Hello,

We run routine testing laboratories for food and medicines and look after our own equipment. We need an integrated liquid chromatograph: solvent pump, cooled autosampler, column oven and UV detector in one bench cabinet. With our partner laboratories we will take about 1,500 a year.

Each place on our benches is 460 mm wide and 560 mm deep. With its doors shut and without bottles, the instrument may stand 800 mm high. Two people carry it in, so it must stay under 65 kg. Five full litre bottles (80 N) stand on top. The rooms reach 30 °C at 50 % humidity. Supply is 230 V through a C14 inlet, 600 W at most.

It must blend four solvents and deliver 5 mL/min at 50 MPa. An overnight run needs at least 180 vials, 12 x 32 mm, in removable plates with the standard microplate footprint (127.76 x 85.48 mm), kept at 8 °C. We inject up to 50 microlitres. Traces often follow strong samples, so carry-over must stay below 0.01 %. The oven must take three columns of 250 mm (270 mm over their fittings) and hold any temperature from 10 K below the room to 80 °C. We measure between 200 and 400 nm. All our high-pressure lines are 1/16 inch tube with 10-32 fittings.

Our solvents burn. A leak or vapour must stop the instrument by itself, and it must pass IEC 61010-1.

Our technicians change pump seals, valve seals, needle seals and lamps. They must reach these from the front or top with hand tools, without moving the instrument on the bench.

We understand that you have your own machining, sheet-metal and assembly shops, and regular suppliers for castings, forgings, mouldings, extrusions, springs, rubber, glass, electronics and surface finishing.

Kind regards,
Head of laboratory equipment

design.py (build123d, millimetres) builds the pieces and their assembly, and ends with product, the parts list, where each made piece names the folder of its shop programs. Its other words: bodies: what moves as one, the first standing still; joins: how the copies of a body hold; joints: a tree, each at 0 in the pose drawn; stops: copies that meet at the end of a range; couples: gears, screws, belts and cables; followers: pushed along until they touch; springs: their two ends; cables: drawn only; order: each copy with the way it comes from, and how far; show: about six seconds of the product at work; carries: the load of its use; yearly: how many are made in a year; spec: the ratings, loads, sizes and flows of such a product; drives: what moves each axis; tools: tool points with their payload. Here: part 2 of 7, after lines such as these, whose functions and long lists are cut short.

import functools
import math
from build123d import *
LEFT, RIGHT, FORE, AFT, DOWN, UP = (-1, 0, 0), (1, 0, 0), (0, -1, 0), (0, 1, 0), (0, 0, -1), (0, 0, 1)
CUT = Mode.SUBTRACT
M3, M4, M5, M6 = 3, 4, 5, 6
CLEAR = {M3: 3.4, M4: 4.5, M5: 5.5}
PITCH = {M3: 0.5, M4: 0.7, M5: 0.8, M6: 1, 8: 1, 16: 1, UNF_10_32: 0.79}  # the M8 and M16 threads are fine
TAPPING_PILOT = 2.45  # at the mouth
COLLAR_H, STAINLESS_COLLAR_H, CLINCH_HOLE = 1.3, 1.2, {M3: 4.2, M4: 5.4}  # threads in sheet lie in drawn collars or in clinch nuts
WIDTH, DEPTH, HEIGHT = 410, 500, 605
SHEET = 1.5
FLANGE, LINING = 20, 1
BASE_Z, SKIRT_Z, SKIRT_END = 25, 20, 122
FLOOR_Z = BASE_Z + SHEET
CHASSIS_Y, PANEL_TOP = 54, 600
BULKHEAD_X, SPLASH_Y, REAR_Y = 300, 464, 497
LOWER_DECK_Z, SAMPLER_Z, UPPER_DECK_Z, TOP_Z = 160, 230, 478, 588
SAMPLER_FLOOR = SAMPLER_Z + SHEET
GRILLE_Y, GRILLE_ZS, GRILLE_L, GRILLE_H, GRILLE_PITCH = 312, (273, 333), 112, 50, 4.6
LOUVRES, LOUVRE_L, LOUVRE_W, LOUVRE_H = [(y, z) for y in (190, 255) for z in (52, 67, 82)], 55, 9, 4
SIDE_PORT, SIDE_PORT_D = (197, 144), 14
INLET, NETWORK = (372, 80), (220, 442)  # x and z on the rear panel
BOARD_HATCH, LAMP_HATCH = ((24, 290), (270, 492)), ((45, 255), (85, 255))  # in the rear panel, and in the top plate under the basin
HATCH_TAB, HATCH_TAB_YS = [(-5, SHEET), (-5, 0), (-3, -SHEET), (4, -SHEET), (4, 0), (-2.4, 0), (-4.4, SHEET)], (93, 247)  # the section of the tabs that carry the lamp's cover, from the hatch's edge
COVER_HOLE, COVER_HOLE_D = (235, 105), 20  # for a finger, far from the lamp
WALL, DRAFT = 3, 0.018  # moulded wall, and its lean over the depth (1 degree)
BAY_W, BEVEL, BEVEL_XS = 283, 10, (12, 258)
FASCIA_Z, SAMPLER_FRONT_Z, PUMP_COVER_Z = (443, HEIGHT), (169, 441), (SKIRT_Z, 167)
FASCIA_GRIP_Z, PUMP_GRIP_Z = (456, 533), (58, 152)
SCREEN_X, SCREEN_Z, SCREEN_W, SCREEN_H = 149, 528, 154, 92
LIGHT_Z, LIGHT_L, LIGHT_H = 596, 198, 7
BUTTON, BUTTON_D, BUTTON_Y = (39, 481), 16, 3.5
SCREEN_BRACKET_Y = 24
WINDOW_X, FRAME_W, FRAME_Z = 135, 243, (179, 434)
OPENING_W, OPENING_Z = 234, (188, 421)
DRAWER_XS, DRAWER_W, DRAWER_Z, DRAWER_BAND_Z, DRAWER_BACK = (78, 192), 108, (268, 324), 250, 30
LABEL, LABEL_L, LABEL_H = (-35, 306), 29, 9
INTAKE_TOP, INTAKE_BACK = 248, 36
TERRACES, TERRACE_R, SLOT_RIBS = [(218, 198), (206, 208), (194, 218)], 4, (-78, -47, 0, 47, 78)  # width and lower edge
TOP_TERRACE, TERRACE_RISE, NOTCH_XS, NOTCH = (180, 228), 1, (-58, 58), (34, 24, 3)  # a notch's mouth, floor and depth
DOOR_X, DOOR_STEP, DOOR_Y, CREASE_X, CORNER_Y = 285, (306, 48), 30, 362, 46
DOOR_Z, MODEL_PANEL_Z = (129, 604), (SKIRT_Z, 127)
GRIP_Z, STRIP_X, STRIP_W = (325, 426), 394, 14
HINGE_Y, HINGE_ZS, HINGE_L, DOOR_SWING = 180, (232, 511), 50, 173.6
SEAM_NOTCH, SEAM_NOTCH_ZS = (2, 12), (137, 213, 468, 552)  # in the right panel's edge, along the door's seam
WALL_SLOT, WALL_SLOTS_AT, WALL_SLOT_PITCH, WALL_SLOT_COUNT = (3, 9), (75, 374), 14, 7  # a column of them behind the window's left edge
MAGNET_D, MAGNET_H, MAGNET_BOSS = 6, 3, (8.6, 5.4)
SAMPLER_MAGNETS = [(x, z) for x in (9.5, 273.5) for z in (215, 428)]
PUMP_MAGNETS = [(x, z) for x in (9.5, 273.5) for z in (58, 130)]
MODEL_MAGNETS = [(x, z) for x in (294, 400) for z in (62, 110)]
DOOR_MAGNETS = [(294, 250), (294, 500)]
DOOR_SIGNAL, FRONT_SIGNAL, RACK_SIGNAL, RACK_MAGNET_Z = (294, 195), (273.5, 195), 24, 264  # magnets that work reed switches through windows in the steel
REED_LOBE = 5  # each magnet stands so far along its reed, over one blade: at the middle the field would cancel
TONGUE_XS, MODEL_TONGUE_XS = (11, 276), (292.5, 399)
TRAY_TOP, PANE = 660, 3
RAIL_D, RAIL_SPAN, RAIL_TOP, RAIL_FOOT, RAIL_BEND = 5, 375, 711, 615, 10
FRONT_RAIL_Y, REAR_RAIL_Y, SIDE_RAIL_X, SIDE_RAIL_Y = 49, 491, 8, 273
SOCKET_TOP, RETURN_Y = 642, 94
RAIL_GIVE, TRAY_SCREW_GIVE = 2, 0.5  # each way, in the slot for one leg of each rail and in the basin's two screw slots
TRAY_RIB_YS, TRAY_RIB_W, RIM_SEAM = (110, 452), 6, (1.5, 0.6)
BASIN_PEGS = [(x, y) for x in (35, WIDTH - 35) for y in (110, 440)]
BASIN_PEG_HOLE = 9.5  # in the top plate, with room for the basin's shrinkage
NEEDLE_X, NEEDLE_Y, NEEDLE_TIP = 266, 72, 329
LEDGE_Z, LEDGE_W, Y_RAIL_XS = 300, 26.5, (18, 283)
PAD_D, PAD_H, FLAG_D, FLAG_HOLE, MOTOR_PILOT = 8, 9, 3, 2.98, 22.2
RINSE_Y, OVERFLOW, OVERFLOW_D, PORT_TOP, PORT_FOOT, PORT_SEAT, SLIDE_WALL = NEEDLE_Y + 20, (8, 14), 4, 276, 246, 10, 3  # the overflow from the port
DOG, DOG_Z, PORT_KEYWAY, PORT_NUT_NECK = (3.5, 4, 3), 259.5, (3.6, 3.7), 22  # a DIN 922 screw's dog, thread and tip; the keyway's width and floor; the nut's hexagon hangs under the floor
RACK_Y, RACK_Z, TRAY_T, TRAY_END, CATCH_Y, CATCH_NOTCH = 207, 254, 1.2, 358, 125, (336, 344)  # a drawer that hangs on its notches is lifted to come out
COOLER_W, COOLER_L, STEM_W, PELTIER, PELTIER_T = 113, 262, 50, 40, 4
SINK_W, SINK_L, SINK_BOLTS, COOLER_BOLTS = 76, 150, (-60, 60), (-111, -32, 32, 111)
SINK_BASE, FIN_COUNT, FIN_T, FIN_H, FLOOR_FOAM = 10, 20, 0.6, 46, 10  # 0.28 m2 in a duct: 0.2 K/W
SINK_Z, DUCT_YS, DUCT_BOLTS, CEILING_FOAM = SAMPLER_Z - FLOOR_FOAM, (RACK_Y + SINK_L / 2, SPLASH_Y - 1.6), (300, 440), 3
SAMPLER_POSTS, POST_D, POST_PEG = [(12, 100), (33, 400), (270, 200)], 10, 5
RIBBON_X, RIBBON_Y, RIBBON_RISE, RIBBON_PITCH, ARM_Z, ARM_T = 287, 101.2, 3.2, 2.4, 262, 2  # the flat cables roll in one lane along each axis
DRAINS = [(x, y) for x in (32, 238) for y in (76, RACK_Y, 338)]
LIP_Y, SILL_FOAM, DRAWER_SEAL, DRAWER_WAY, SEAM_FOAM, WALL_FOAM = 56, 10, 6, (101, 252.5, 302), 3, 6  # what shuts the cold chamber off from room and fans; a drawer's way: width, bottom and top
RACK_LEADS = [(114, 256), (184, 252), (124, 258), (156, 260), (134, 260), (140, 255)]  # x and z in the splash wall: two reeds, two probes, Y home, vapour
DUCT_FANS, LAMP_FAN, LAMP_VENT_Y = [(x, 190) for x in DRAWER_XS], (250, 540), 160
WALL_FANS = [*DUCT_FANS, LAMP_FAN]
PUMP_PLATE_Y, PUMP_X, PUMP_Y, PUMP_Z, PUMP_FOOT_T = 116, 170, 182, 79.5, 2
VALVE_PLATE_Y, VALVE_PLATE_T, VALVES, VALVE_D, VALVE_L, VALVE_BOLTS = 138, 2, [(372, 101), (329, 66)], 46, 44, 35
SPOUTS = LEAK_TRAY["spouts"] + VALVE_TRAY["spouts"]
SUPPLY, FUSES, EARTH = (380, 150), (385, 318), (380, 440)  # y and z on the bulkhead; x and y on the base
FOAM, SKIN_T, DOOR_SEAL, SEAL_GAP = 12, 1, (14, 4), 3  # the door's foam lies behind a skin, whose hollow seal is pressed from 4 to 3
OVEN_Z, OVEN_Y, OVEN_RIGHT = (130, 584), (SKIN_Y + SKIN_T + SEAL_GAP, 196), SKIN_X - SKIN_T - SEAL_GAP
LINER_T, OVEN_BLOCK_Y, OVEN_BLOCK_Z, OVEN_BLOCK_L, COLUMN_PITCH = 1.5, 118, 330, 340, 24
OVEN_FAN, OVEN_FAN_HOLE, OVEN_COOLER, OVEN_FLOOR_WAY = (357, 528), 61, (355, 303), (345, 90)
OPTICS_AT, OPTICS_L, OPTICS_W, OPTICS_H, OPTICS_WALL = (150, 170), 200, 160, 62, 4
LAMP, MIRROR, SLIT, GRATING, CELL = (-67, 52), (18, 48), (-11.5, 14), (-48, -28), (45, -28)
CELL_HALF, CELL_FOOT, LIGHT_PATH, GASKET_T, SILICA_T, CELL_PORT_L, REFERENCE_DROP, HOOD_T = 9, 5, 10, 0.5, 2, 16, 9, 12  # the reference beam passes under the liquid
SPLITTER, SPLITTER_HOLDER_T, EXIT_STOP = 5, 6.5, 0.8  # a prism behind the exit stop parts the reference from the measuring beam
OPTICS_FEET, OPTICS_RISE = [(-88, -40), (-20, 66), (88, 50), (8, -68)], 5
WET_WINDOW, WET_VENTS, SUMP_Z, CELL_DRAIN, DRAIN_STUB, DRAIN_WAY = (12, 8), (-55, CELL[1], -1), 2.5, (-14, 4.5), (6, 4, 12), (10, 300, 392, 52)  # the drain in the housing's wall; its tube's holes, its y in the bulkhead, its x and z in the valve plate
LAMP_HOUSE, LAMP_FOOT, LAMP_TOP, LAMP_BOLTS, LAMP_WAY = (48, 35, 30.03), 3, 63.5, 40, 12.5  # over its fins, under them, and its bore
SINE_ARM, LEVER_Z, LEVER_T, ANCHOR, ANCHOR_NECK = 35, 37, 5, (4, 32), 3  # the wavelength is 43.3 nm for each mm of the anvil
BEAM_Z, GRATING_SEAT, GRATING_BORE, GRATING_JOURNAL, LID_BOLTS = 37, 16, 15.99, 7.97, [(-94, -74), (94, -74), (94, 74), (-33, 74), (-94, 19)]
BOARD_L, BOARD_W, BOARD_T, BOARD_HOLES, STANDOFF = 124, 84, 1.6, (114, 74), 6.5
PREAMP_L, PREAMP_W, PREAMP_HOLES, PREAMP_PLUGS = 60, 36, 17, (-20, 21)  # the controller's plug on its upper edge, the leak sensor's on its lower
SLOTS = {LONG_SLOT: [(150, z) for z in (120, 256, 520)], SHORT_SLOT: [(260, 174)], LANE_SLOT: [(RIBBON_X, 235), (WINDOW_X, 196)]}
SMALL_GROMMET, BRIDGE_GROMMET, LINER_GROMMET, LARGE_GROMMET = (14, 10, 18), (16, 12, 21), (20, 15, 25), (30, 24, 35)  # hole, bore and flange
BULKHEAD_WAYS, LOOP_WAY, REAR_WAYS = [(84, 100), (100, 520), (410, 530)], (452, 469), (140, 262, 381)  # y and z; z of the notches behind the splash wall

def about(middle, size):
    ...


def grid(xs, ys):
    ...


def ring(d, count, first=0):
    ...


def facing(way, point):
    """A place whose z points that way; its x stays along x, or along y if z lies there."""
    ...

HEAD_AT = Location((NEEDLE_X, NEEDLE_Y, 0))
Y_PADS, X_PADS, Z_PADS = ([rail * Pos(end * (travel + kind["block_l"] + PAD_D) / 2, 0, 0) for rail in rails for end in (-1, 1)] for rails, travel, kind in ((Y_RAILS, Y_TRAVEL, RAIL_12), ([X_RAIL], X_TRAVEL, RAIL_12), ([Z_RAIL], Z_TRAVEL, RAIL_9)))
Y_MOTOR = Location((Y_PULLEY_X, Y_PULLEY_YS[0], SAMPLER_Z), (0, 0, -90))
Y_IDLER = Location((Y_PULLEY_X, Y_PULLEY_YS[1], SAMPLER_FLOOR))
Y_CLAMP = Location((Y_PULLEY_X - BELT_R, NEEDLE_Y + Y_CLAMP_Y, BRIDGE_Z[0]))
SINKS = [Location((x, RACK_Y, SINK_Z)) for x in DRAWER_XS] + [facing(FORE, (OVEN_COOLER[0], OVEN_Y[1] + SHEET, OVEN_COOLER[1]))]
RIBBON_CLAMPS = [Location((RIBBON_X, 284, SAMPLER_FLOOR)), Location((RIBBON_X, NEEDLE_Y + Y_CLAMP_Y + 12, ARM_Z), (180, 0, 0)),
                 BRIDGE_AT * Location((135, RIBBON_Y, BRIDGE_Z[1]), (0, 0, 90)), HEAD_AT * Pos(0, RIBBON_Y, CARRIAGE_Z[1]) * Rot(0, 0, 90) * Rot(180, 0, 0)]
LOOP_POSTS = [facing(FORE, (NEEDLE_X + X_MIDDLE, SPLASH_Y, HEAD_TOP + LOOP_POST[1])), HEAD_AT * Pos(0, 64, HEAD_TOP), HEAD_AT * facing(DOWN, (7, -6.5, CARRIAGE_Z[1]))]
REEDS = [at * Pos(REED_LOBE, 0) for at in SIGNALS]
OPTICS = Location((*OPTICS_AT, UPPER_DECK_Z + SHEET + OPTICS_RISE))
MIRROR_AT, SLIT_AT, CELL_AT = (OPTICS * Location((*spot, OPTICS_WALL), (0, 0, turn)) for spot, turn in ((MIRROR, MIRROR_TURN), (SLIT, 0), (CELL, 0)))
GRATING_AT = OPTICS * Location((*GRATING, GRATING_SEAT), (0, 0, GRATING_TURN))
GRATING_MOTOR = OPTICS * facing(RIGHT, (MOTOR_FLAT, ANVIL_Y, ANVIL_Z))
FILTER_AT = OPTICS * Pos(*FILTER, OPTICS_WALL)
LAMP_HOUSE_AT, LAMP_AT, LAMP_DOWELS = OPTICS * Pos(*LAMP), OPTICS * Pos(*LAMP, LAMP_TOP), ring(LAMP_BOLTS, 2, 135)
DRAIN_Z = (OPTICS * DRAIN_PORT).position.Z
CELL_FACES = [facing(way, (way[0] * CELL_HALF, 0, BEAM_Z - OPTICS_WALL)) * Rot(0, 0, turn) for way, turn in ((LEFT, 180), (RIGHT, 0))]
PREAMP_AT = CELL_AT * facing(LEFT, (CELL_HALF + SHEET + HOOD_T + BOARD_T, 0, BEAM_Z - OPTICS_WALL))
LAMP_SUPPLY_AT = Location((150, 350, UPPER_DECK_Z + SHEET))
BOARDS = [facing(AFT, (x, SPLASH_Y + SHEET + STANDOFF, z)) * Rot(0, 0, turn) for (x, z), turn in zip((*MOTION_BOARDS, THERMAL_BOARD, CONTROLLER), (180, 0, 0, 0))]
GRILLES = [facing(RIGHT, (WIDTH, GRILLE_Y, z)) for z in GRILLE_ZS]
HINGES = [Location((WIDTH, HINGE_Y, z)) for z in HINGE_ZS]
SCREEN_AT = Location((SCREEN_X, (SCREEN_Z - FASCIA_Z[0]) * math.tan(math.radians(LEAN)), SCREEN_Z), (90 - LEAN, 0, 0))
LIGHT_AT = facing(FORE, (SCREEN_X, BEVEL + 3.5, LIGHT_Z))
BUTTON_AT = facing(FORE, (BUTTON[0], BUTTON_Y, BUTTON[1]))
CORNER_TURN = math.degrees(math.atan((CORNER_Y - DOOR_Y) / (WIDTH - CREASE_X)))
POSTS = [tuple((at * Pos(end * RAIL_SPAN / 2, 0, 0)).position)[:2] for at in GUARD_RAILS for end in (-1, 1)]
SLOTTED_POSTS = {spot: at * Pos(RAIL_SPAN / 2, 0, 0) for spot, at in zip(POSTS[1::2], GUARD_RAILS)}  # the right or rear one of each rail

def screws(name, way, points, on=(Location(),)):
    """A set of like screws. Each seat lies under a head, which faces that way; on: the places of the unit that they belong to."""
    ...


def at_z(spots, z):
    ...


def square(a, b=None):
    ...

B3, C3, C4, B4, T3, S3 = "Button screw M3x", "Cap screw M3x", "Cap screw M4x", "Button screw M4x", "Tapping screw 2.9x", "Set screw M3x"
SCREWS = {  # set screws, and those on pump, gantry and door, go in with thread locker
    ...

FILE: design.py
    "lamp house": screws(C3 + "12", DOWN, at_z(ring(LAMP_BOLTS, 2, 45), 0), [LAMP_HOUSE_AT]),
    "optics lid": screws(B3 + "6", UP, at_z(LID_BOLTS, OPTICS_H + SHEET), [OPTICS]),
    "mirror": screws(B3 + "6", UP, at_z(ring(36, 2), 3), [MIRROR_AT]),
    "slit": screws(B3 + "5", UP, [(x, -10, SHEET) for x in (-10, 10)], [SLIT_AT]),
    "cell": screws(B3 + "8", UP, at_z(ring(37, 2, 90), CELL_FOOT), [CELL_AT]),
    "window plate": screws(C3 + "12", UP, at_z(ring(PREAMP_HOLES, 2), SHEET + SPLITTER_HOLDER_T), [CELL_AT * CELL_FACES[0]]),
    "preamp": screws(C3 + "20", DOWN, at_z(ring(PREAMP_HOLES, 2), 0), [PREAMP_AT]),
    "lamp": screws(B3 + "8", UP, at_z(ring(LAMP_BOLTS, 2), 3), [LAMP_AT]),
    "grating motor": screws(B3 + "5", DOWN, at_z(ring(35, 2, 90), -1), [GRATING_MOTOR]),
    "sine lever": screws(C3 + "12", UP, at_z(grid([-9.5], (-5, 5)), LEVER_Z + LEVER_T), [GRATING_AT]),
    "filter": screws(B3 + "5", UP, [(7, y, 2) for y in (-9, 9)], [FILTER_AT]),
    "cell cover": screws(B3 + "6", UP, at_z(grid([CELL[0] + 7], about(CELL[1], 75)), OPTICS_H + 2 * SHEET), [OPTICS]),
    "lamp supply": screws(B3 + "5", UP, at_z(square(170, 70), 2), [LAMP_SUPPLY_AT]),
    "boards": screws(B3 + "6", UP, at_z(square(*BOARD_HOLES), BOARD_T), BOARDS),
}


# Features that many pieces share. Each works on the piece that is being built.

def block(x, y, z, mode=Mode.ADD):
    """A box between two values on each axis."""
    with Locations((sum(x) / 2, sum(y) / 2, sum(z) / 2)):
        Box(abs(x[1] - x[0]), abs(y[1] - y[0]), abs(z[1] - z[0]), mode=mode)


def rod(d, z0, z1, at=((0, 0),), mode=Mode.ADD, tip=None):
    """Cylinders along z of each place; with tip, cones that end in that diameter at z1."""
    with Locations(*at), Locations((0, 0, (z0 + z1) / 2)):
        if tip is None:
            Cylinder(d / 2, abs(z1 - z0), mode=mode)
        else:
            Cone(*((d / 2, tip / 2) if z1 > z0 else (tip / 2, d / 2)), abs(z1 - z0), mode=mode)


def slotted(d, give, z0, z1, at, mode=Mode.ADD, tip=None):
    """Like rod, but drawn out by give both ways along x of each place."""
    for place in at:
        ends = []
        for z, width in ((z0, d), (z1, tip or d)):
            with BuildSketch(Plane(place).offset(z)) as end:
                SlotCenterToCenter(2 * give, width)
            ends.append(end.sketch)
        if tip is None:
            extrude(ends[0], z1 - z0, mode=mode)
        else:
            loft(ends, ruled=True, mode=mode)


def drill(places, d, depth=8, start=0):
    """Holes down from each place, or from each seat of a set of screws."""
    rod(d, -start, -depth, SCREWS[places]["seats"] if isinstance(places, str) else places, CUT)


def tap(places, d, depth, start=0):
    """Blind threads, with the core hole three pitches deeper."""
    drill(places, d, depth, start)
    drill(places, round((d - PITCH[d]) * 20) / 20, depth + 3 * PITCH[d], start)


def collars(sheet, places, grip=SHEET, t=SHEET, high=COLLAR_H):
    """M3 threads in collars drawn out of the sheet's far side, wherever it lies grip under one of these seats."""
    seats = [seat * Pos(0, 0, -grip) for seat in (SCREWS[places]["seats"] if isinstance(places, str) else places)]
    seats = [seat for seat in seats if sheet.part.is_inside((seat * Pos(0, 0, -t / 2)).position)]
    rod(M3 + t, -t, -t - high, seats)
    drill(seats, M3, t + high)


def reed_windows(reeds):
    """Steel would shield a reed switch from its magnet."""
    with Locations(*reeds):
        block((-REED_LOBE - 6, 7), about(0, 6), (-SHEET, 0), CUT)


def seen_from(place, *sets):
    """The seats of these screws, or these places, in the coordinates of a piece that stands at place."""
    return [place.inverse() * seat for s in sets for seat in (SCREWS[s]["seats"] if isinstance(s, str) else s)]


def local(name):
    return SCREWS[name]["local"]


def front(y):
    """The sketch plane at that y: its axes are x and z, and it looks forward."""
    return Plane.XZ.offset(-y)


def prism(plane, points, depth, mode=Mode.ADD):
    with BuildSketch(plane) as outline:
        with BuildLine():
            Polyline(*points, close=True)
        make_face()
    extrude(outline.sketch, depth, dir=plane.z_dir, mode=mode)


def oblong(plane, u, v, radius=0):
    with BuildSketch(plane) as outline, Locations((sum(u) / 2, sum(v) / 2)):
        RectangleRounded(u[1] - u[0], v[1] - v[0], radius) if radius else Rectangle(u[1] - u[0], v[1] - v[0])
    return outline.sketch


def inset(span, by):
    return span[0] + by, span[1] - by


def slab(plane, u, v, depth, radius=0, shrink=0, mode=Mode.ADD):
    """A rounded rectangle drawn along the plane's normal; its far end is smaller by shrink all round."""
    if shrink:
        loft([oblong(plane, u, v, radius), oblong(plane.offset(depth), inset(u, shrink), inset(v, shrink), radius and max(radius - shrink, 0.5))], ruled=True, mode=mode)
    else:
        extrude(oblong(plane, u, v, radius), depth, dir=plane.z_dir, mode=mode)


def turned(*points):
    """A body of revolution about z, from diameters and heights."""
    with BuildSketch(Plane.XZ) as section:
        with BuildLine():
            Polyline(*[(d / 2, z) for d, z in points], close=True)
        make_face()
    revolve(section.sketch, Axis.Z)


def hexagon(flats, z0, z1, mode=Mode.ADD):
    with BuildSketch(Plane.XY.offset(z0)) as outline:
        RegularPolygon(flats / 2, 6, major_radius=False)
    extrude(outline.sketch, z1 - z0, dir=UP, mode=mode)


def fold(corner, span, out, up, height, t=SHEET):
    """A flange on the edge of a sheet, bent at one thickness of radius. corner: a point of the sharp outer edge, with None for the axis along which span runs."""
    out, up = Vector(out), Vector(up)
    ends = sorted((Vector(*(s if c is None else c for c in corner)) for s in span), key=out.cross(up).dot)
    plane = Plane(ends[0], x_dir=out, z_dir=out.cross(up))
    slab(plane.offset(-HEIGHT), (-2 * t, 0), (0, t), 2 * HEIGHT, mode=CUT)
    with BuildSketch(plane) as section:
        with Locations((-2 * t, 2 * t)):
            Circle(2 * t)
            Circle(t, mode=CUT)
            Rectangle(2 * t, 2 * t, align=(Align.MIN, Align.MAX), mode=Mode.INTERSECT)
        with Locations((0, 2 * t)):
            Rectangle(t, height - 2 * t, align=(Align.MAX, Align.MIN))
    extrude(section.sketch, abs(span[1] - span[0]), dir=plane.z_dir)


def vents(plane, middle, columns, rows, length=24, width=4):
    """A field of slots through a sheet."""
    with BuildSketch(plane) as field, Locations(middle), GridLocations(length + 6, 2 * width, columns, rows):
        Rectangle(length, width)
    extrude(field.sketch, 2 * SHEET, both=True, mode=CUT)


# Cabinet

def make_base():
    with BuildPart() as base:
        block(inset((0, WIDTH), SHEET), (CHASSIS_Y + SHEET, REAR_Y), (BASE_Z, FLOOR_Z))
        fold((SHEET, None, BASE_Z), (60, SPLASH_Y - 4), LEFT, UP, FLANGE)
        fold((WIDTH - SHEET, None, BASE_Z), (60, REAR_Y - 5), RIGHT, UP, FLANGE)
        fold((None, CHASSIS_Y + SHEET, BASE_Z), inset((0, WIDTH), 6), FORE, UP, FLANGE)
        fold((None, REAR_Y, BASE_Z), inset((0, WIDTH), 6), AFT, UP, FLANGE)
        drill("pump mounts", 10, 0, -SHEET)
        for name in ("left", "rear", "right front", "bulkhead", "pump plate"):
            collars(base, name)
        for name, grip in (("small pumps", 2), ("valve plate", VALVE_PLATE_T), ("pump foot", PUMP_FOOT_T)):
            collars(base, name, grip)
        drill("feet", CLINCH_HOLE[M4], 9)
        rod(M4, BASE_Z, FLOOR_Z, [EARTH], CUT)  # clinch stud
        rod(12, BASE_Z, FLOOR_Z, SPOUTS, CUT)
        vents(Plane.XY.offset(BASE_Z), (150, 390), 3, 8)
    return base.part


def tongue_slots(xs, tops=(PUMP_COVER_Z[1], SAMPLER_FRONT_Z[1])):
    for x, top in grid(xs, tops):
        block(about(x, 9), (CHASSIS_Y - 1, CHASSIS_Y + 3), about(top - WALL / 2, 3.2), CUT)


def rear_ways():
    for z in REAR_WAYS:
        block(about(BULKHEAD_X, 4), (SPLASH_Y + 8, REAR_Y), about(z, 40), CUT)


def make_bulkhead():
    x = BULKHEAD_X + SHEET
    with BuildPart() as wall:
        block((BULKHEAD_X, x), (CHASSIS_Y, REAR_Y - 3), (FLOOR_Z, TOP_Z))
        fold((x, CHASSIS_Y, None), (48, TOP_Z - 3), FORE, LEFT, 33)
        fold((x, None, FLOOR_Z), (60, SPLASH_Y - 4), DOWN, LEFT, FLANGE)
        fold((x, None, TOP_Z), (60, REAR_Y - 5), UP, LEFT, FLANGE)
        for name in ("bulkhead", "lower deck", "sampler", "upper deck", "splash side"):
            drill(name, CLEAR[M3])
        drill("supply", CLEAR[M4])
        for name, grip in (("fuse block", 2), ("top", SHEET), ("oven case", SHEET), ("door reeds", 3), ("oven block", 10 + LINER_T + FOAM)):
            collars(wall, name, grip)
        reed_windows(REEDS[2:])
        block(about(NEEDLE_X, 10), about(CHASSIS_Y, 4), about(DOG_Z, 10), CUT)  # for the driver of the port's guide screw
        drill([facing(RIGHT, (x, y, z)) for y, z in BULKHEAD_WAYS], LARGE_GROMMET[0])
        drill([facing(RIGHT, (x, *LOOP_WAY))], SMALL_GROMMET[0])
        drill([facing(RIGHT, (x, DRAIN_WAY[1], DRAIN_Z))], DRAIN_WAY[0])
        rear_ways()
        tongue_slots(TONGUE_XS[1:])
        tongue_slots(MODEL_TONGUE_XS[:1], MODEL_PANEL_Z[1:])
    return wall.part


def make_left_panel():
    with BuildPart() as panel:
        block((0, SHEET), (CHASSIS_Y, DEPTH), (BASE_Z, PANEL_TOP))
        fold((0, CHASSIS_Y, None), (BASE_Z, PANEL_TOP), FORE, RIGHT, FLANGE)
        fold((0, DEPTH, None), (BASE_Z, PANEL_TOP), AFT, RIGHT, FLANGE)
        block((0, FLANGE), (CHASSIS_Y, CHASSIS_Y + 2 * SHEET + 1), (LEDGE_Z, OPENING_Z[1]), CUT)  # no flange behind the window
        drill("left", CLEAR[M3])
        drill("side flanges", CLEAR[M3])
        tongue_slots(TONGUE_XS[:1])
        vents(Plane.YZ, (LAMP_VENT_Y, LAMP_FAN[1]), 4, 7)
    return panel.part


def make_chamber_lining():  # keeps dew off the cooled chamber's outer wall
    with BuildPart() as lining:
        block((CHASSIS_Y + 4, SPLASH_Y - 2), (LEDGE_Z + 1, UPPER_DECK_Z - 1), (0, LINING))
        block((CHASSIS_Y, CHASSIS_Y + 4), inset((LEDGE_Z, OPENING_Z[1]), 1), (0, LINING))
        with Locations(WALL_SLOTS_AT), GridLocations(1, WALL_SLOT_PITCH, 1, WALL_SLOT_COUNT):
            Box(*WALL_SLOT, 2 * LINING, mode=CUT)
    return lining.part


def louvre(drop):
    """The solid under a louvre's outer face, or under its inner face one sheet lower; it opens toward -y."""
    half, top = LOUVRE_L / 2, LOUVRE_H - drop
    with BuildPart() as hood:
        prism(Plane.YZ.offset(-half), [(-LOUVRE_W / 2, -drop), (LOUVRE_W / 2, -drop), (-LOUVRE_W / 2, top)], LOUVRE_L)
        prism(front(LOUVRE_W), [(-half, -drop), (half, -drop), (half - LOUVRE_H, top), (LOUVRE_H - half, top)], 2 * LOUVRE_W, Mode.INTERSECT)
    return hood.part


def make_right_panel():
    seam, low = HINGE_Y + 0.75, MODEL_PANEL_Z[1]
    with BuildPart() as panel:
        prism(Plane.YZ.offset(WIDTH - SHEET), [(CHASSIS_Y, SKIRT_Z), (SKIRT_END, SKIRT_Z), (SKIRT_END, BASE_Z), (DEPTH, BASE_Z), (DEPTH, PANEL_TOP), (seam, PANEL_TOP), (seam, low), (CHASSIS_Y, low)], SHEET)
        fold((WIDTH, CHASSIS_Y, None), (SKIRT_Z, low), FORE, LEFT, FLANGE)
        fold((WIDTH, DEPTH, None), (BASE_Z, PANEL_TOP), AFT, LEFT, FLANGE)
        with Locations(*HINGES):
            block((-3, 1), (0, 3), about(0, HINGE_L + 2), CUT)
        for z in SEAM_NOTCH_ZS:
            block((WIDTH - SHEET, WIDTH), (seam, seam + SEAM_NOTCH[0]), about(z, SEAM_NOTCH[1]), CUT)
        with Locations(*GRILLES), GridLocations(33, GRILLE_PITCH, 3, 9):  # no finger passes these when a grille is off
            Box(31, 3, 4 * SHEET, mode=CUT)
        tongue_slots(MODEL_TONGUE_XS[1:], MODEL_PANEL_Z[1:])
        collars(panel, "grilles", 0.8)
        drill([facing(RIGHT, (WIDTH, *SIDE_PORT))], SIDE_PORT_D)
        drill("side flanges", CLEAR[M3])
        drill("right front", CLEAR[M3])
        with Locations(*[facing(RIGHT, (WIDTH, y, z)) for y, z in LOUVRES]):
            add(louvre(0))
            add(louvre(SHEET), mode=CUT)
    return panel.part


def make_panel_bracket():  # spot-welded inside the right panel
    x, z, span = WIDTH - SHEET, TOP_Z + SHEET, (205, 420)
    with BuildPart() as bracket:
        block((x - 16, x), span, (z, z + SHEET))
        fold((x, None, z), span, RIGHT, UP, 10)
        drill("right top", CLEAR[M3])
    return bracket.part


def make_grille():
    with BuildPart() as grille:
        block(about(0, GRILLE_L), about(0, GRILLE_H), (0, 0.8))
        block((0, GRILLE_L / 2 + 13), about(0, 10), (0, 0.8))
        with GridLocations(11, GRILLE_PITCH, 9, 9):
            Box(9, 2.2, 4, mode=CUT)
        drill(local("grilles"), CLEAR[M3])
    return grille.part


def make_rear_panel():
    with BuildPart() as panel:
        block(inset((0, WIDTH), 3), (REAR_Y, REAR_Y + SHEET), (BASE_Z, PANEL_TOP))
        drill("rear", CLEAR[M3])
        collars(panel, "side flanges")
        collars(panel, "board cover")
        drill("rear fan", CLEAR[M3])
        for spot in WALL_FANS:
            vents(front(REAR_Y), spot, 2, 8, 40)
        vents(front(REAR_Y), OVEN_COOLER, 1, 7, 40)
        vents(front(REAR_Y), (120, 530), 5, 5)
        block(about(INLET[0], 27.5), about(REAR_Y, 6), about(INLET[1], 47.5), CUT)  # IEC C14 inlet
        block(BOARD_HATCH[0], about(REAR_Y, 6), BOARD_HATCH[1], CUT)
    return panel.part


def make_board_cover():
    with BuildPart() as cover:
        slab(front(DEPTH), inset(BOARD_HATCH[0], -3), inset(BOARD_HATCH[1], -14), SHEET, 3)
        drill("board cover", CLEAR[M3])
        block(about(NETWORK[0], 18), about(DEPTH, 6), about(NETWORK[1], 16), CUT)  # RJ45 plug
    return cover.part


def make_top_plate():
    top = TOP_Z + SHEET
    with BuildPart() as plate:
        block(inset((0, WIDTH), SHEET), (58, REAR_Y), (TOP_Z, top))
        fold((SHEET, None, top), (60, SPLASH_Y - 4), LEFT, DOWN, FLANGE)
        fold((WIDTH - SHEET, None, top), (OVEN_Y[1] + 6, REAR_Y - 5), RIGHT, DOWN, FLANGE)
        fold((None, REAR_Y, top), inset((0, WIDTH), 6), AFT, DOWN, FLANGE)
        drill("top", CLEAR[M3])
        for name in ("left", "rear", "right top"):
            collars(plate, name)
        block(*LAMP_HATCH, (TOP_Z, top), CUT)
        for x, way in zip(LAMP_HATCH[0], (1, -1)):
            for y in HATCH_TAB_YS:  # stepped down by one sheet, so that the cover lies flush
                block((x - 5 * way, x), about(y, 16), (TOP_Z, top), CUT)
                prism(front(y + 7), [(x + way * u, TOP_Z + v) for u, v in HATCH_TAB], 14)
        rod(BASIN_PEG_HOLE, TOP_Z, top, BASIN_PEGS, CUT)
    return plate.part


def make_lamp_cover():  # it carries the basin's floor over the lamp
    xs, ys = (inset(span, 0.3) for span in LAMP_HATCH)
    with BuildPart() as cover:
        block(xs, ys, (TOP_Z, TOP_Z + SHEET))
        rod(COVER_HOLE_D, TOP_Z, TOP_Z + SHEET, [COVER_HOLE], CUT)
    return cover.part


def deck(shelf, z, up):
    """A shelf between the left panel and the bulkhead, with flanges to both and to the splash wall."""
    outer = z + SHEET * (up == DOWN)
    block((SHEET, BULKHEAD_X), (CHASSIS_Y + SHEET if up == UP else 58, SPLASH_Y), (z, z + SHEET))
    fold((SHEET, None, outer), (62, SPLASH_Y - 6), LEFT, up, FLANGE)
    fold((BULKHEAD_X, None, outer), (59.5, SPLASH_Y - 6), RIGHT, up, FLANGE)
    fold((None, SPLASH_Y, outer), (8, BULKHEAD_X - 6), AFT, up, FLANGE)
    for name in ("left", "splash decks", "upper deck" if up == UP else "lower deck"):
        collars(shelf, name)

def make_lower_deck():
    with BuildPart() as shelf:
        deck(shelf, LOWER_DECK_Z, DOWN)
        slab(Plane.XY.offset(LOWER_DECK_Z), (226, 286), (66, 96), SHEET, mode=CUT)  # drain hose and capillaries
        rod(POST_PEG + 0.2, LOWER_DECK_Z, LOWER_DECK_Z + SHEET, SAMPLER_POSTS, CUT)
    return shelf.part


def make_upper_deck():
    with BuildPart() as shelf:
        deck(shelf, UPPER_DECK_Z, UP)
        fold((None, CHASSIS_Y + SHEET, UPPER_DECK_Z), (6, BULKHEAD_X - 4), FORE, UP, TOP_Z - UPPER_DECK_Z - 4)
        drill("fascia", CLEAR[M3])
        collars(shelf, "optics", OPTICS_WALL + OPTICS_RISE)
        drill([facing(RIGHT, (BULKHEAD_X, DRAIN_WAY[1], DRAIN_Z))], DRAIN_WAY[0], 3)
        collars(shelf, "lamp supply", 2)
        slab(front(CHASSIS_Y + 4), about(SCREEN_X, 60), about(568, 16), 4, mode=CUT)  # screen cables
    return shelf.part


def make_splash_wall():
    back = SPLASH_Y + SHEET
    with BuildPart() as wall:
        block((SHEET, BULKHEAD_X), (SPLASH_Y, back), (FLOOR_Z, TOP_Z - 2))
        fold((SHEET, SPLASH_Y, None), (36, TOP_Z - 6), LEFT, AFT, FLANGE)
        fold((BULKHEAD_X, SPLASH_Y, None), (36, TOP_Z - 6), RIGHT, AFT, FLANGE)
        drill("splash decks", CLEAR[M3])
        for name, grip in (("left", SHEET), ("splash side", SHEET), ("y sensor", 2.5), ("wall fans", 25), (LOOP_POSTS[:1], 0)):
            collars(wall, name, grip)
        drill("boards", CLINCH_HOLE[M3], 12)
        drill([facing(AFT, (x, back, z)) for x, z in WALL_FANS], 57)
        for (length, height), spots in SLOTS.items():
            for x, z in spots:
                slab(front(back), about(x, length), about(z, height), SHEET, mode=CUT)
        rear_ways()
    return wall.part


# Fronts

def bay_body(span, wall=0, lean=0):
    """The outside of a front of the left bay, or the room inside a wall. lean: 1 if it falls back toward its top, -1 toward its bottom."""
    proud, back = span if lean >= 0 else span[::-1]
    with BuildPart() as body:
        slab(front(CHASSIS_Y), inset((0, BAY_W), wall), inset(span, wall), CHASSIS_Y + 1, shrink=DRAFT * CHASSIS_Y)
        faces = [((0, 0, proud), (BAY_W, 0, proud), (0, BEVEL * abs(lean), back))]
        faces += [((x, BEVEL, proud), (crease, 0, proud), (x, BEVEL, back)) for x, crease in zip((0, BAY_W), BEVEL_XS)]
        for a, b, c in ([Vector(p) for p in face] for face in faces):
            normal = (b - a).cross(c - a)
            split(bisect_by=Plane(a, z_dir=normal * normal.Y).offset(wall), keep=Keep.TOP)
    return body.part


def bosses(spots, y, d, bore):
    """Hollow bosses from the front wall back to y. They are taken out of the room."""
    taper = 1.1 * DRAFT * (y + 1)
    with BuildPart() as boss:
        turned((bore, 0), (d, 0), (d + taper, y + 1), (bore - taper, y + 1))
    with Locations(*[facing(FORE, (x, y, z)) for x, z in spots]):
        add(boss.part, mode=CUT)


def magnet_seats(spots):
    drill([facing(AFT, (x, CHASSIS_Y, z)) for x, z in spots], MAGNET_D + 0.1, MAGNET_H)


def tongues(top, xs=TONGUE_XS):
    for x in xs:
        slab(Plane.XZ.reverse().offset(CHASSIS_Y), about(x, 7), about(WALL / 2 - top, 2.2), 5, shrink=0.2)


def finger_recess(span):
    """A shallow hold for the fingers in the right side."""
    slab(front(CHASSIS_Y - 6), about(BAY_W + 4, 10.6), span, CHASSIS_Y, shrink=-DRAFT * CHASSIS_Y, mode=CUT)


def spots_of(name):
    return [(seat.position.X, seat.position.Z) for seat in SCREWS[name]["seats"]]


def light_bar_outline(play=0):
    long, high = LIGHT_L / 2 + play, LIGHT_H / 2 + play
    return [(-long, -high), (long, -high), (long, -high + 2 + 2 * play), (long - 9, high), (9 - long, high), (-long, -high + 2 + 2 * play)]


def make_fascia():
    with BuildPart() as room:
        add(bay_body(FASCIA_Z, WALL, 1))
        bosses(spots_of("screen"), SCREEN_BRACKET_Y, 6, TAPPING_PILOT)
        bosses([BUTTON], BUTTON_Y + WALL, 24, BUTTON_D)  # a flat for the button's nut
    with BuildPart() as fascia:
        add(bay_body(FASCIA_Z, 0, 1))
        add(room.part, mode=CUT)
        slab(Plane(SCREEN_AT).offset(-WALL), about(0, SCREEN_W), about(0, SCREEN_H), WALL + 0.5, 1, -5, CUT)
        prism(Plane(LIGHT_AT), light_bar_outline(0.1), 6, CUT)
        rod(21, 2, 0, [BUTTON_AT], CUT, tip=20)
        drill([BUTTON_AT], BUTTON_D + 0.2, 5)
        finger_recess(FASCIA_GRIP_Z)
    return fascia.part


def make_screen_bracket():
    xs, zs, foot = about(SCREEN_X, 204), (492, 568), CHASSIS_Y + SHEET
    with BuildPart() as bracket:
        block(xs, (SCREEN_BRACKET_Y, SCREEN_BRACKET_Y + SHEET), zs)
        for x, side, inward in zip(xs, (LEFT, RIGHT), (SHEET, -SHEET)):
            fold((x, SCREEN_BRACKET_Y, None), zs, side, AFT, foot - SCREEN_BRACKET_Y)
            fold((x + inward, foot, None), zs, AFT, side, 17.5)
        drill("screen", CLEAR[M3])
        collars(bracket, "fascia")
        slab(front(SCREEN_BRACKET_Y + SHEET), about(SCREEN_X, 60), (544, 562), SHEET, mode=CUT)
    return bracket.part


def make_screen_pad():  # foam that presses the screen into the fascia
    with BuildPart() as pad:
        block(about(0, 140), about(0, 16), (0, 8))
    return pad.part


def make_light_bar():
    with BuildPart() as bar:
        prism(Plane.XY, light_bar_outline(), 4)
    return bar.part


def make_sampler_front():
    with BuildPart() as room:
        add(bay_body(SAMPLER_FRONT_Z, WALL))
        bosses([*SAMPLER_MAGNETS, FRONT_SIGNAL], CHASSIS_Y, *MAGNET_BOSS)
    with BuildPart() as cover:
        add(bay_body(SAMPLER_FRONT_Z))
        add(room.part, mode=CUT)
        slab(front(5), about(WINDOW_X, FRAME_W - 3.8), inset(FRAME_Z, 1.9), 6, 6, mode=CUT)
        magnet_seats([*SAMPLER_MAGNETS, FRONT_SIGNAL])
        tongues(SAMPLER_FRONT_Z[1])
    return cover.part


def make_window_frame():
    xs, opening = about(WINDOW_X, FRAME_W), about(WINDOW_X, OPENING_W)
    with BuildPart() as frame:
        slab(front(0), xs, FRAME_Z, 1.5, 8, 0.03)
        slab(front(WALL), inset(xs, 2.1), inset(FRAME_Z, 2.1), WALL, 5.8, -0.1)
        loft([oblong(front(-1.5), inset(xs, 1.5), inset(FRAME_Z, 1.5), 6.5), oblong(front(1.5), opening, OPENING_Z, 3)], ruled=True, mode=CUT)
        slab(front(WALL), opening, OPENING_Z, WALL, 3, mode=CUT)
    return frame.part


def make_window():
    with BuildPart() as pane:
        slab(Plane.XY, about(0, OPENING_W + 4), (DRAWER_Z[1] + 2, FRAME_Z[1] - 3), PANE, 1)
    return pane.part


def terrace(width, edge, y, wall=0):
    """One step of the intake's slope, whose face would meet the sill at y."""
    slope, top = (INTAKE_BACK - 8) / (INTAKE_TOP - OPENING_Z[0]), DRAWER_Z[1] + 50
    foot, head = (y + slope * (z - OPENING_Z[0]) for z in (edge, INTAKE_TOP))
    with BuildPart() as step:
        prism(Plane.YZ.offset(WINDOW_X - width / 2), [(foot, edge), (90, edge), (90, top), (head, top), (head, INTAKE_TOP)], width)
        slab(front(95), about(WINDOW_X, width), (edge, top + 10), 120, TERRACE_R - wall, mode=Mode.INTERSECT)
    return step.part


def top_terrace():
    (width, edge), (mouth, floor, depth) = TOP_TERRACE, NOTCH
    with BuildPart() as step:
        add(terrace(width, edge, 8 - 2.5 * len(TERRACES) - TERRACE_RISE))
        for x in NOTCH_XS:
            prism(front(95), [(WINDOW_X + x + side * w / 2, z) for side, w, z in ((-1, mouth, edge), (1, mouth, edge), (1, floor, edge + depth), (-1, floor, edge + depth))], 120, CUT)
    return step.part


def intake_air(wall=0):
    """What lies in front of the intake's terraced slope, between its cheeks; with wall, as far as its back."""
    xs, low, top, side = inset(about(WINDOW_X, OPENING_W), -wall), OPENING_Z[0], DRAWER_Z[1] + 1, 0.6 * wall
    with BuildPart() as air:
        slab(front(80), inset(xs, 77 * DRAFT), (low - wall + 77 * DRAFT, top + 40), 77, shrink=-77 * DRAFT)
        for k, (width, edge) in enumerate([(WIDTH, low - 20), *TERRACES]):
            add(terrace(width - 2 * side, edge + side, 8 + wall - 2.5 * k, side), mode=CUT)
        if not wall:
            add(top_terrace(), mode=CUT)
    return air.part


def make_intake():
    wall, xs = 2.5, about(WINDOW_X, OPENING_W)
    with BuildPart() as intake:
        add(intake_air(wall))
        slab(Plane.XZ.reverse().offset(INTAKE_BACK - 9), xs, (-INTAKE_TOP, wall - INTAKE_TOP), 9 + wall, shrink=0.15)  # the shelf under the drawers
        add(intake_air(), mode=CUT)
        block((0, BAY_W), (0, 90), (DRAWER_Z[1] + 1, HEIGHT), CUT)
        slab(front(60), inset(xs, 1.5), (INTAKE_TOP, HEIGHT), 60, mode=CUT)
        for width, edge in TERRACES:
            ribs = (TERRACE_R - width / 2 - 1, *SLOT_RIBS, width / 2 - TERRACE_R + 1)
            for span in zip(ribs, ribs[1:]):
                block(inset([WINDOW_X + x for x in span], 1), (-40, 40), (edge - 4, edge), CUT)
    return intake.part


def make_sill_foam():  # closed cells, from the intake's shelf and cheeks to the front's walls and the frame's lip: it parts the fans' air from the chamber's
    (left, right), (near, far), back = inset((0, BAY_W), WALL), about(WINDOW_X, OPENING_W + 3), LIP_Y + 0.5
    with BuildPart() as sill:
        prism(Plane.XY, [(left, back), (left, BEVEL + 1), (BEVEL_XS[0], WALL), (near, WALL), (near, INTAKE_BACK + 2), (far, INTAKE_BACK + 2), (far, WALL), (BEVEL_XS[1], WALL), (right, BEVEL + 2), (right, back)], SILL_FOAM)
    return sill.part


def make_drawer_seal():  # closed cells; each drawer's rim and band shut on it
    width, low, top = DRAWER_WAY
    with BuildPart() as seal:
        block(about(WINDOW_X, OPENING_W - 0.6), (INTAKE_TOP, DRAWER_Z[1] + 1), (0, DRAWER_SEAL))
        for x in DRAWER_XS:
            block(about(x, width), (low, top), (0, DRAWER_SEAL), CUT)
    return seal.part


def make_transom():  # over the drawers, from the window back to their seal
    with BuildPart() as plate:
        block(about(WINDOW_X, OPENING_W + 5), (WALL + PANE, INTAKE_BACK + 2.5), (0, 2))
    return plate.part


def make_lintel_foam():  # closed cells; it parts the chamber from the screen's room
    with BuildPart() as lintel:
        block(inset((0, BAY_W), WALL), (FASCIA_Z[0] + WALL, UPPER_DECK_Z + 12), (0, FOAM))
    return lintel.part


def make_seam_foam():  # deep in the seam under the fascia
    with BuildPart() as strip:
        block(inset((0, BAY_W), 1), (CHASSIS_Y - 10, CHASSIS_Y), (0, SEAM_FOAM))
    return strip.part


def line_notch():  # the lines from the bottles come down beside the door and go in here
    with BuildPart() as notch:
        slab(front(CHASSIS_Y), about(BAY_W, 12), (PUMP_GRIP_Z[1] + 2, PUMP_COVER_Z[1] - 5), 12, shrink=0.3)
    return notch.part


def make_pump_cover():
    with BuildPart() as room:
        add(bay_body(PUMP_COVER_Z, WALL, -1))
        bosses(PUMP_MAGNETS, CHASSIS_Y, *MAGNET_BOSS)
    with BuildPart() as cover:
        add(bay_body(PUMP_COVER_Z, 0, -1))
        add(room.part, mode=CUT)
        finger_recess(PUMP_GRIP_Z)
        add(line_notch(), mode=CUT)
        magnet_seats(PUMP_MAGNETS)
        tongues(PUMP_COVER_Z[1])
    return cover.part


def door_body(span, wall=0):
    """The outside of a front of the right bay, or the room inside a wall."""
    (step_x, step_y), slant = DOOR_STEP, math.tan(math.radians(CORNER_TURN))
    drop = wall * math.hypot(1, slant)
    plan = [(DOOR_X + wall, CHASSIS_Y), (DOOR_X + wall + 0.2, step_y + wall), (step_x + wall, step_y + wall), (step_x + wall + 1, DOOR_Y + wall),
            (CREASE_X - (drop - wall) / slant, DOOR_Y + wall), (WIDTH - wall - 0.2, CORNER_Y + drop - (wall + 0.2) * slant), (WIDTH - wall, CHASSIS_Y)]
    with BuildPart() as body:
        prism(Plane.XY.offset(span[0]), plan, span[1] - span[0])
        slab(front(CHASSIS_Y), (0, 2 * WIDTH), inset(span, wall), 30, shrink=30 * DRAFT, mode=Mode.INTERSECT)
    return body.part


def make_oven_door():
    with BuildPart() as room:
        add(door_body(DOOR_Z, WALL))
        bosses([*DOOR_MAGNETS, DOOR_SIGNAL], CHASSIS_Y, *MAGNET_BOSS)
        bosses(spots_of("door"), CHASSIS_Y, 6, TAPPING_PILOT)
    with BuildPart() as door:
        add(door_body(DOOR_Z))
        add(room.part, mode=CUT)
        magnet_seats([*DOOR_MAGNETS, DOOR_SIGNAL])
    return door.part


def make_model_panel():
    with BuildPart() as room:
        add(door_body(MODEL_PANEL_Z, WALL))
        bosses(MODEL_MAGNETS, CHASSIS_Y, *MAGNET_BOSS)
    with BuildPart() as panel:
        add(door_body(MODEL_PANEL_Z))
        add(room.part, mode=CUT)
        magnet_seats(MODEL_MAGNETS)
        tongues(MODEL_PANEL_Z[1], MODEL_TONGUE_XS)
    return panel.part


GRIP_SECTION = [(-8, -7), (5, -7), (5, 0), (0, 0), (-1, 18), (-3.5, 18), (-3.5, -4), (-8, -4)]  # from the door's front left edge


def make_door_grip():
    with BuildPart() as grip:
        prism(Plane.XY, GRIP_SECTION, GRIP_Z[1] - GRIP_Z[0])
    return grip.part


def corner_strip(span):
    with BuildPart() as strip:
        block(about(0, STRIP_W), (-1.5, 0), (0, span[1] - span[0] - 1))
    return strip.part


def make_door_strip():
    return corner_strip(DOOR_Z)


def make_panel_strip():
    return corner_strip(MODEL_PANEL_Z)


def make_door_side():
    zs = (DOOR_Z[0], PANEL_TOP - 1)
    with BuildPart() as side:
        block((WIDTH - SHEET, WIDTH), (CHASSIS_Y, HINGE_Y - 0.75), zs)
        fold((WIDTH, CHASSIS_Y, None), zs, FORE, LEFT, WIDTH - BULKHEAD_X - 5)
        with Locations(*HINGES):
            block((-3, 1), (-3, 0), about(0, HINGE_L + 2), CUT)
        drill("door", CLEAR[M3])
        collars(side, "door skin", SKIN_T + FOAM)
    return side.part


def drawer_body(wall=0):
    """A drawer's face, or the room inside a wall."""
    with BuildPart() as body:
        slab(front(DRAWER_BACK), about(0, DRAWER_W + 1 - 2 * wall), inset((DRAWER_Z[0] - 0.5, DRAWER_Z[1] + 0.5), wall), DRAWER_BACK - WALL - wall, 1 - wall * 0.2, 0.45)
    return body.part


def finger_pocket():
    """The underside is open, so that a finger hooks behind the face."""
    with BuildPart() as pocket:
        slab(front(DRAWER_BACK), about(0, 60), (DRAWER_Z[0] - 5, DRAWER_Z[0] + 5), DRAWER_BACK - WALL - 2.5, shrink=0.45)
    return pocket.part


def make_drawer_front():
    with BuildPart() as room:
        add(drawer_body(2.5))
        bosses([(seat.position.X, seat.position.Z) for seat in local("drawer fronts")], DRAWER_BACK, 6, TAPPING_PILOT)
    with BuildPart() as face:
        add(drawer_body())
        add(room.part, mode=CUT)
        add(finger_pocket(), mode=CUT)
        slab(front(WALL + 1.2), about(LABEL[0], LABEL_L + 0.4), about(LABEL[1], LABEL_H + 0.4), 2, mode=CUT)
        rod(1.6, -0.4, 1, [facing(FORE, (x, WALL, z)) for x, z in grid((-4, 0, 4), (273, 277))], CUT)
    return face.part


def make_drawer_label():  # the dark window round a rack's number
    with BuildPart() as label:
        block(about(0, LABEL_L), about(0, LABEL_H), (0, 1))
        block(about(0, LABEL_L - 10), about(0, LABEL_H - 5), (0, 1), CUT)
    return label.part


def make_drawer_band():  # the dark strip that closes the chamber under a drawer's face; behind the face it goes on up, and parts the finger pocket from the chamber
    width, _, top = DRAWER_WAY
    with BuildPart() as band:
        block(about(0, DRAWER_W + 4), (DRAWER_BAND_Z, DRAWER_Z[0] - 0.7), (0, 2))
        block(about(0, width + 2), (DRAWER_Z[0] + 2.3, top + 4), (0, 2))
        block(about(0, 59), (DRAWER_BAND_Z, top), (0, 2))
        rod(7, 0, 2, [(seat.position.X, seat.position.Z) for seat in local("drawer fronts")], CUT)
    return band.part


# Bottle tray

def basin_body(wall=0):
    """The basin's upper side, filled; with wall, the room under it."""
    xs, ys, floor = (0, WIDTH), (CHASSIS_Y + 0.5, DEPTH), TOP_Z + SHEET + WALL
    with BuildPart() as body:
        slab(Plane.XY.offset(PANEL_TOP), inset(xs, wall), inset(ys, wall), HEIGHT - PANEL_TOP - wall, shrink=0.1)
        block(inset(xs, 10), inset(ys, 10), (TOP_Z - 10, PANEL_TOP))
        slab(Plane.XY.offset(floor - wall), inset(xs, 23 - wall), inset(ys, 23 - wall), HEIGHT - floor, 8 + wall, -2, CUT)
    return body.part


def rail_posts(d, z0, z1, spots, mode=Mode.ADD, tip=None):
    """A rail's round socket locates it; the slot for its other leg takes up the scatter of its span, and stays free of glue."""
    rod(d, z0, z1, [spot for spot in spots if spot not in SLOTTED_POSTS], mode, tip)
    slotted(d, RAIL_GIVE, z0, z1, [SLOTTED_POSTS[spot] for spot in spots if spot in SLOTTED_POSTS], mode, tip)


def make_basin():
    with BuildPart() as basin:
        add(basin_body())
        add(basin_body(WALL), mode=CUT)
        rear = [p for p in POSTS if p[1] > DEPTH / 2]
        rail_posts(9.6, HEIGHT - 1, SOCKET_TOP, rear, tip=8.8)
        for x, y in rear:  # gussets along the rim and toward the well
            for turn in ((0, 180, 270) if y == REAR_RAIL_Y else (90, 270, 180 * (x > WIDTH / 2))):
                foot = Plane(Location((x, y, HEIGHT), (0, 0, turn)))
                loft([oblong(foot, (0, 12), about(0, 2.6)), oblong(foot.offset(SOCKET_TOP - HEIGHT - 4), (0, 4), about(0, 1.4))], ruled=True)
        rail_posts(RAIL_D + 0.15, RAIL_FOOT, SOCKET_TOP, rear, CUT, tip=RAIL_D + 0.6)
        slotted(CLEAR[M3], TRAY_SCREW_GIVE, 0, -WALL, SCREWS["tray wall"]["seats"], CUT)
        rail_posts(4, PANEL_TOP, RAIL_FOOT - 2, rear, CUT, tip=3.7)
        rod(8, TOP_Z + SHEET, TOP_Z - 1, BASIN_PEGS, tip=7.8)
        rod(4.4, TOP_Z - 1, TOP_Z + SHEET, BASIN_PEGS, CUT, tip=4.2)
        slab(Plane.XY.offset(PANEL_TOP), about(WIDTH, 2 * RIM_SEAM[1]), about(HINGE_Y, RIM_SEAM[0]), HEIGHT - PANEL_TOP, shrink=-0.1, mode=CUT)  # the door's seam runs on through the rim
    return basin.part


def tray_wall_plan(by):
    slant = math.tan(math.radians(CORNER_TURN))
    drop = by * math.hypot(1, slant)
    right = [(CREASE_X - (drop - by) / slant, DOOR_Y + by), (WIDTH - by, CORNER_Y + drop - by * slant), (WIDTH - by, RETURN_Y)]
    return [(WIDTH - x, y) for x, y in right[::-1]] + right


def make_tray_front():
    lean, posts = 0.55, [p for p in POSTS if p[1] < DEPTH / 2]
    with BuildPart() as wall:
        for z, thin in ((HEIGHT, 0), (TRAY_TOP, lean)):
            with BuildSketch(Plane.XY.offset(z)):
                outline = tray_wall_plan(thin) + tray_wall_plan(3.6 - thin)[::-1]
                Polygon(*[(x, min(y, RETURN_Y - thin)) for x, y in outline], align=None)
        loft(ruled=True)
        rail_posts(10.6, HEIGHT, TRAY_TOP - 2, posts, tip=9.6)
        for x, y in posts:
            turn = 0 if y > FRONT_RAIL_Y else 90 - CORNER_TURN
            width = 10.6 + (2 * RAIL_GIVE if (x, y) in SLOTTED_POSTS else 0)
            slab(Plane(Location((x, y, HEIGHT), (0, 0, turn if x < WIDTH / 2 else 180 - turn))), (-6.5, 0.6), about(0, width), TRAY_TOP - 2 - HEIGHT, shrink=0.5)
        rail_posts(RAIL_D + 0.05, RAIL_FOOT, TRAY_TOP, posts, CUT, tip=RAIL_D + 0.85)
        rail_posts(5, HEIGHT, RAIL_FOOT - 2, posts[:2], CUT, tip=4.7)
        rod(M3 + 1, HEIGHT, RAIL_FOOT - 2, posts[2:], CUT, tip=M3 + 0.9)  # heat-set inserts
    return wall.part


def tray_pane(length):
    with BuildPart() as pane:
        block((0, length), (0, TRAY_TOP - HEIGHT), (0, PANE))
    return pane.part


def make_tray_side():
    return tray_pane(DEPTH - RETURN_Y)


def make_tray_rib():  # it stiffens a side pane
    with BuildPart() as rib:
        block((0, TRAY_RIB_W), TRAY_RIB_YS, (-PANE, 0))
    return rib.part


def make_tray_rear():
    return tray_pane(WIDTH - 2 * PANE)


def make_guard_rail():
    left, right = about(0, RAIL_SPAN)
    with BuildPart() as rail:
        with BuildLine(Plane.XZ):
            FilletPolyline((left, RAIL_FOOT), (left, RAIL_TOP), (right, RAIL_TOP), (right, RAIL_FOOT), radius=RAIL_BEND)
        with BuildSketch(Plane.XY.offset(RAIL_FOOT)), Locations((left, 0)):
            Circle(RAIL_D / 2)
        sweep()
    return rail.part



def make_sampler_frame():
    with BuildPart() as frame:
        block((SHEET, BULKHEAD_X), (LIP_Y, SPLASH_Y - 1), (SAMPLER_Z, SAMPLER_FLOOR))
        fold((None, LIP_Y, SAMPLER_Z), inset((SHEET, BULKHEAD_X), 2 * SHEET), FORE, UP, INTAKE_TOP - SAMPLER_Z)
        for x, side, inward in ((SHEET, LEFT, RIGHT), (BULKHEAD_X, RIGHT, LEFT)):
            fold((x, None, SAMPLER_Z), (LIP_Y + 2 * SHEET, SPLASH_Y - 1), side, UP, LEDGE_Z - SAMPLER_Z)
            fold((x, None, LEDGE_Z), (124, SPLASH_Y - 1), UP, inward, LEDGE_W)
        for name, grip in (("left", SHEET), ("sampler", SHEET), ("rack stop", SHEET), ("chamber sensor", 1), ("y rails", 3.5), ("drain", 2), (Y_PADS, 0), ("cooler ends", RACK_Z - 3.5 - SAMPLER_FLOOR)):
            collars(frame, name, grip)
        with Locations(*SINKS[:2]):
            block(about(0, PELTIER + 4), about(0, PELTIER + 4), (0, 2 * FLOOR_FOAM), CUT)
        drill("coolers", CLEAR[M3], 25)
        for name in ("sinks", "ducts", "y motor", "sampler posts", "floor ribbon"):
            drill(name, CLEAR[M3])
        drill("port block", CLEAR[M4])
        rod(MOTOR_PILOT, -1, 3, [Y_MOTOR], CUT)
        with Locations(Y_IDLER):
            Box(CLEAR[M4], 9, 6, mode=CUT)  # the idler slides here to tension the belt
        rod(9, SAMPLER_Z, SAMPLER_FLOOR, DRAINS + [(NEEDLE_X, NEEDLE_Y), (NEEDLE_X, RINSE_Y)], CUT)
        rod(OVERFLOW_D + 2, SAMPLER_Z, SAMPLER_FLOOR, [HEAD_AT * Pos(*OVERFLOW)], CUT)
    return frame.part


def make_sampler_post():  # the sampler stands on three, whose pegs find holes in the lower deck
    low = LOWER_DECK_Z + SHEET
    with BuildPart() as post:
        turned((0, low - SHEET), (POST_PEG - 1, low - SHEET), (POST_PEG, low - 1), (POST_PEG, low), (POST_D, low), (POST_D, SAMPLER_Z), (0, SAMPLER_Z))
        tap([Pos(0, 0, SAMPLER_Z)], M3, 8)
    return post.part


def make_floor_foam():  # between the hot sinks and the chamber's floor
    with BuildPart() as sheet:
        block((40, 230), (86, SPLASH_Y - 4), (SINK_Z, SAMPLER_Z))
        with Locations(*SINKS[:2]):
            block(about(0, PELTIER + 1), about(0, PELTIER + 1), (0, FLOOR_FOAM), CUT)
        block(DRAWER_XS, about(RACK_Y, 14), (SINK_Z, SAMPLER_Z), CUT)  # for the modules' leads
        for name in ("sinks", "ducts", "coolers", "cooler ends", "rack stop", "chamber sensor"):
            drill(name, 7, 35)
    return sheet.part


def make_ceiling_foam():
    with BuildPart() as sheet:
        block((SHEET + LINING + 1, BULKHEAD_X - 4), (60, SPLASH_Y - 2), (UPPER_DECK_Z - CEILING_FOAM, UPPER_DECK_Z))
        for name in ("optics", "lamp supply"):
            drill(name, 7, 16)
    return sheet.part


def make_wall_foam():  # closed cells, tight round the leads: it shuts the splash wall's slots and the floor's rear edge
    with BuildPart() as sheet:
        block(inset((SHEET, BULKHEAD_X), SHEET), (SAMPLER_FLOOR, 272), (0, WALL_FOAM))
        rod(3, 0, WALL_FOAM, RACK_LEADS, CUT)
        block(about(RIBBON_X, 4 * RIBBON_PITCH + 1), (SAMPLER_FLOOR, SAMPLER_FLOOR + RIBBON_RISE + 1.3), (0, WALL_FOAM), CUT)
    return sheet.part


def make_air_duct():  # all of a fan's air passes through its sink; the lower deck closes it below
    xs = about(0, SINK_W + 2)
    with BuildPart() as duct:
        block(xs, DUCT_YS, (-SHEET, 0))
        for x, side in zip(xs, (LEFT, RIGHT)):
            fold((x, None, 0), DUCT_YS, side, DOWN, SINK_BASE + FIN_H + 1)
        collars(duct, local("ducts"), FLOOR_FOAM + SHEET)
    return duct.part


def make_ribbon_arm():  # on the Y belt's clamp, it carries the flat cable's moving end
    x, ys = Y_CLAMP.position.X + 3, about(RIBBON_CLAMPS[1].position.Y, 12)
    with BuildPart() as arm:
        block((x, RIBBON_X + 8), ys, (ARM_Z, ARM_Z + ARM_T))
        fold((x, None, ARM_Z), ys, LEFT, UP, 23, ARM_T)
        drill("ribbon arm", CLEAR[M3], ARM_T)
        drill("arm ribbon", CLEAR[M3])
    return arm.part
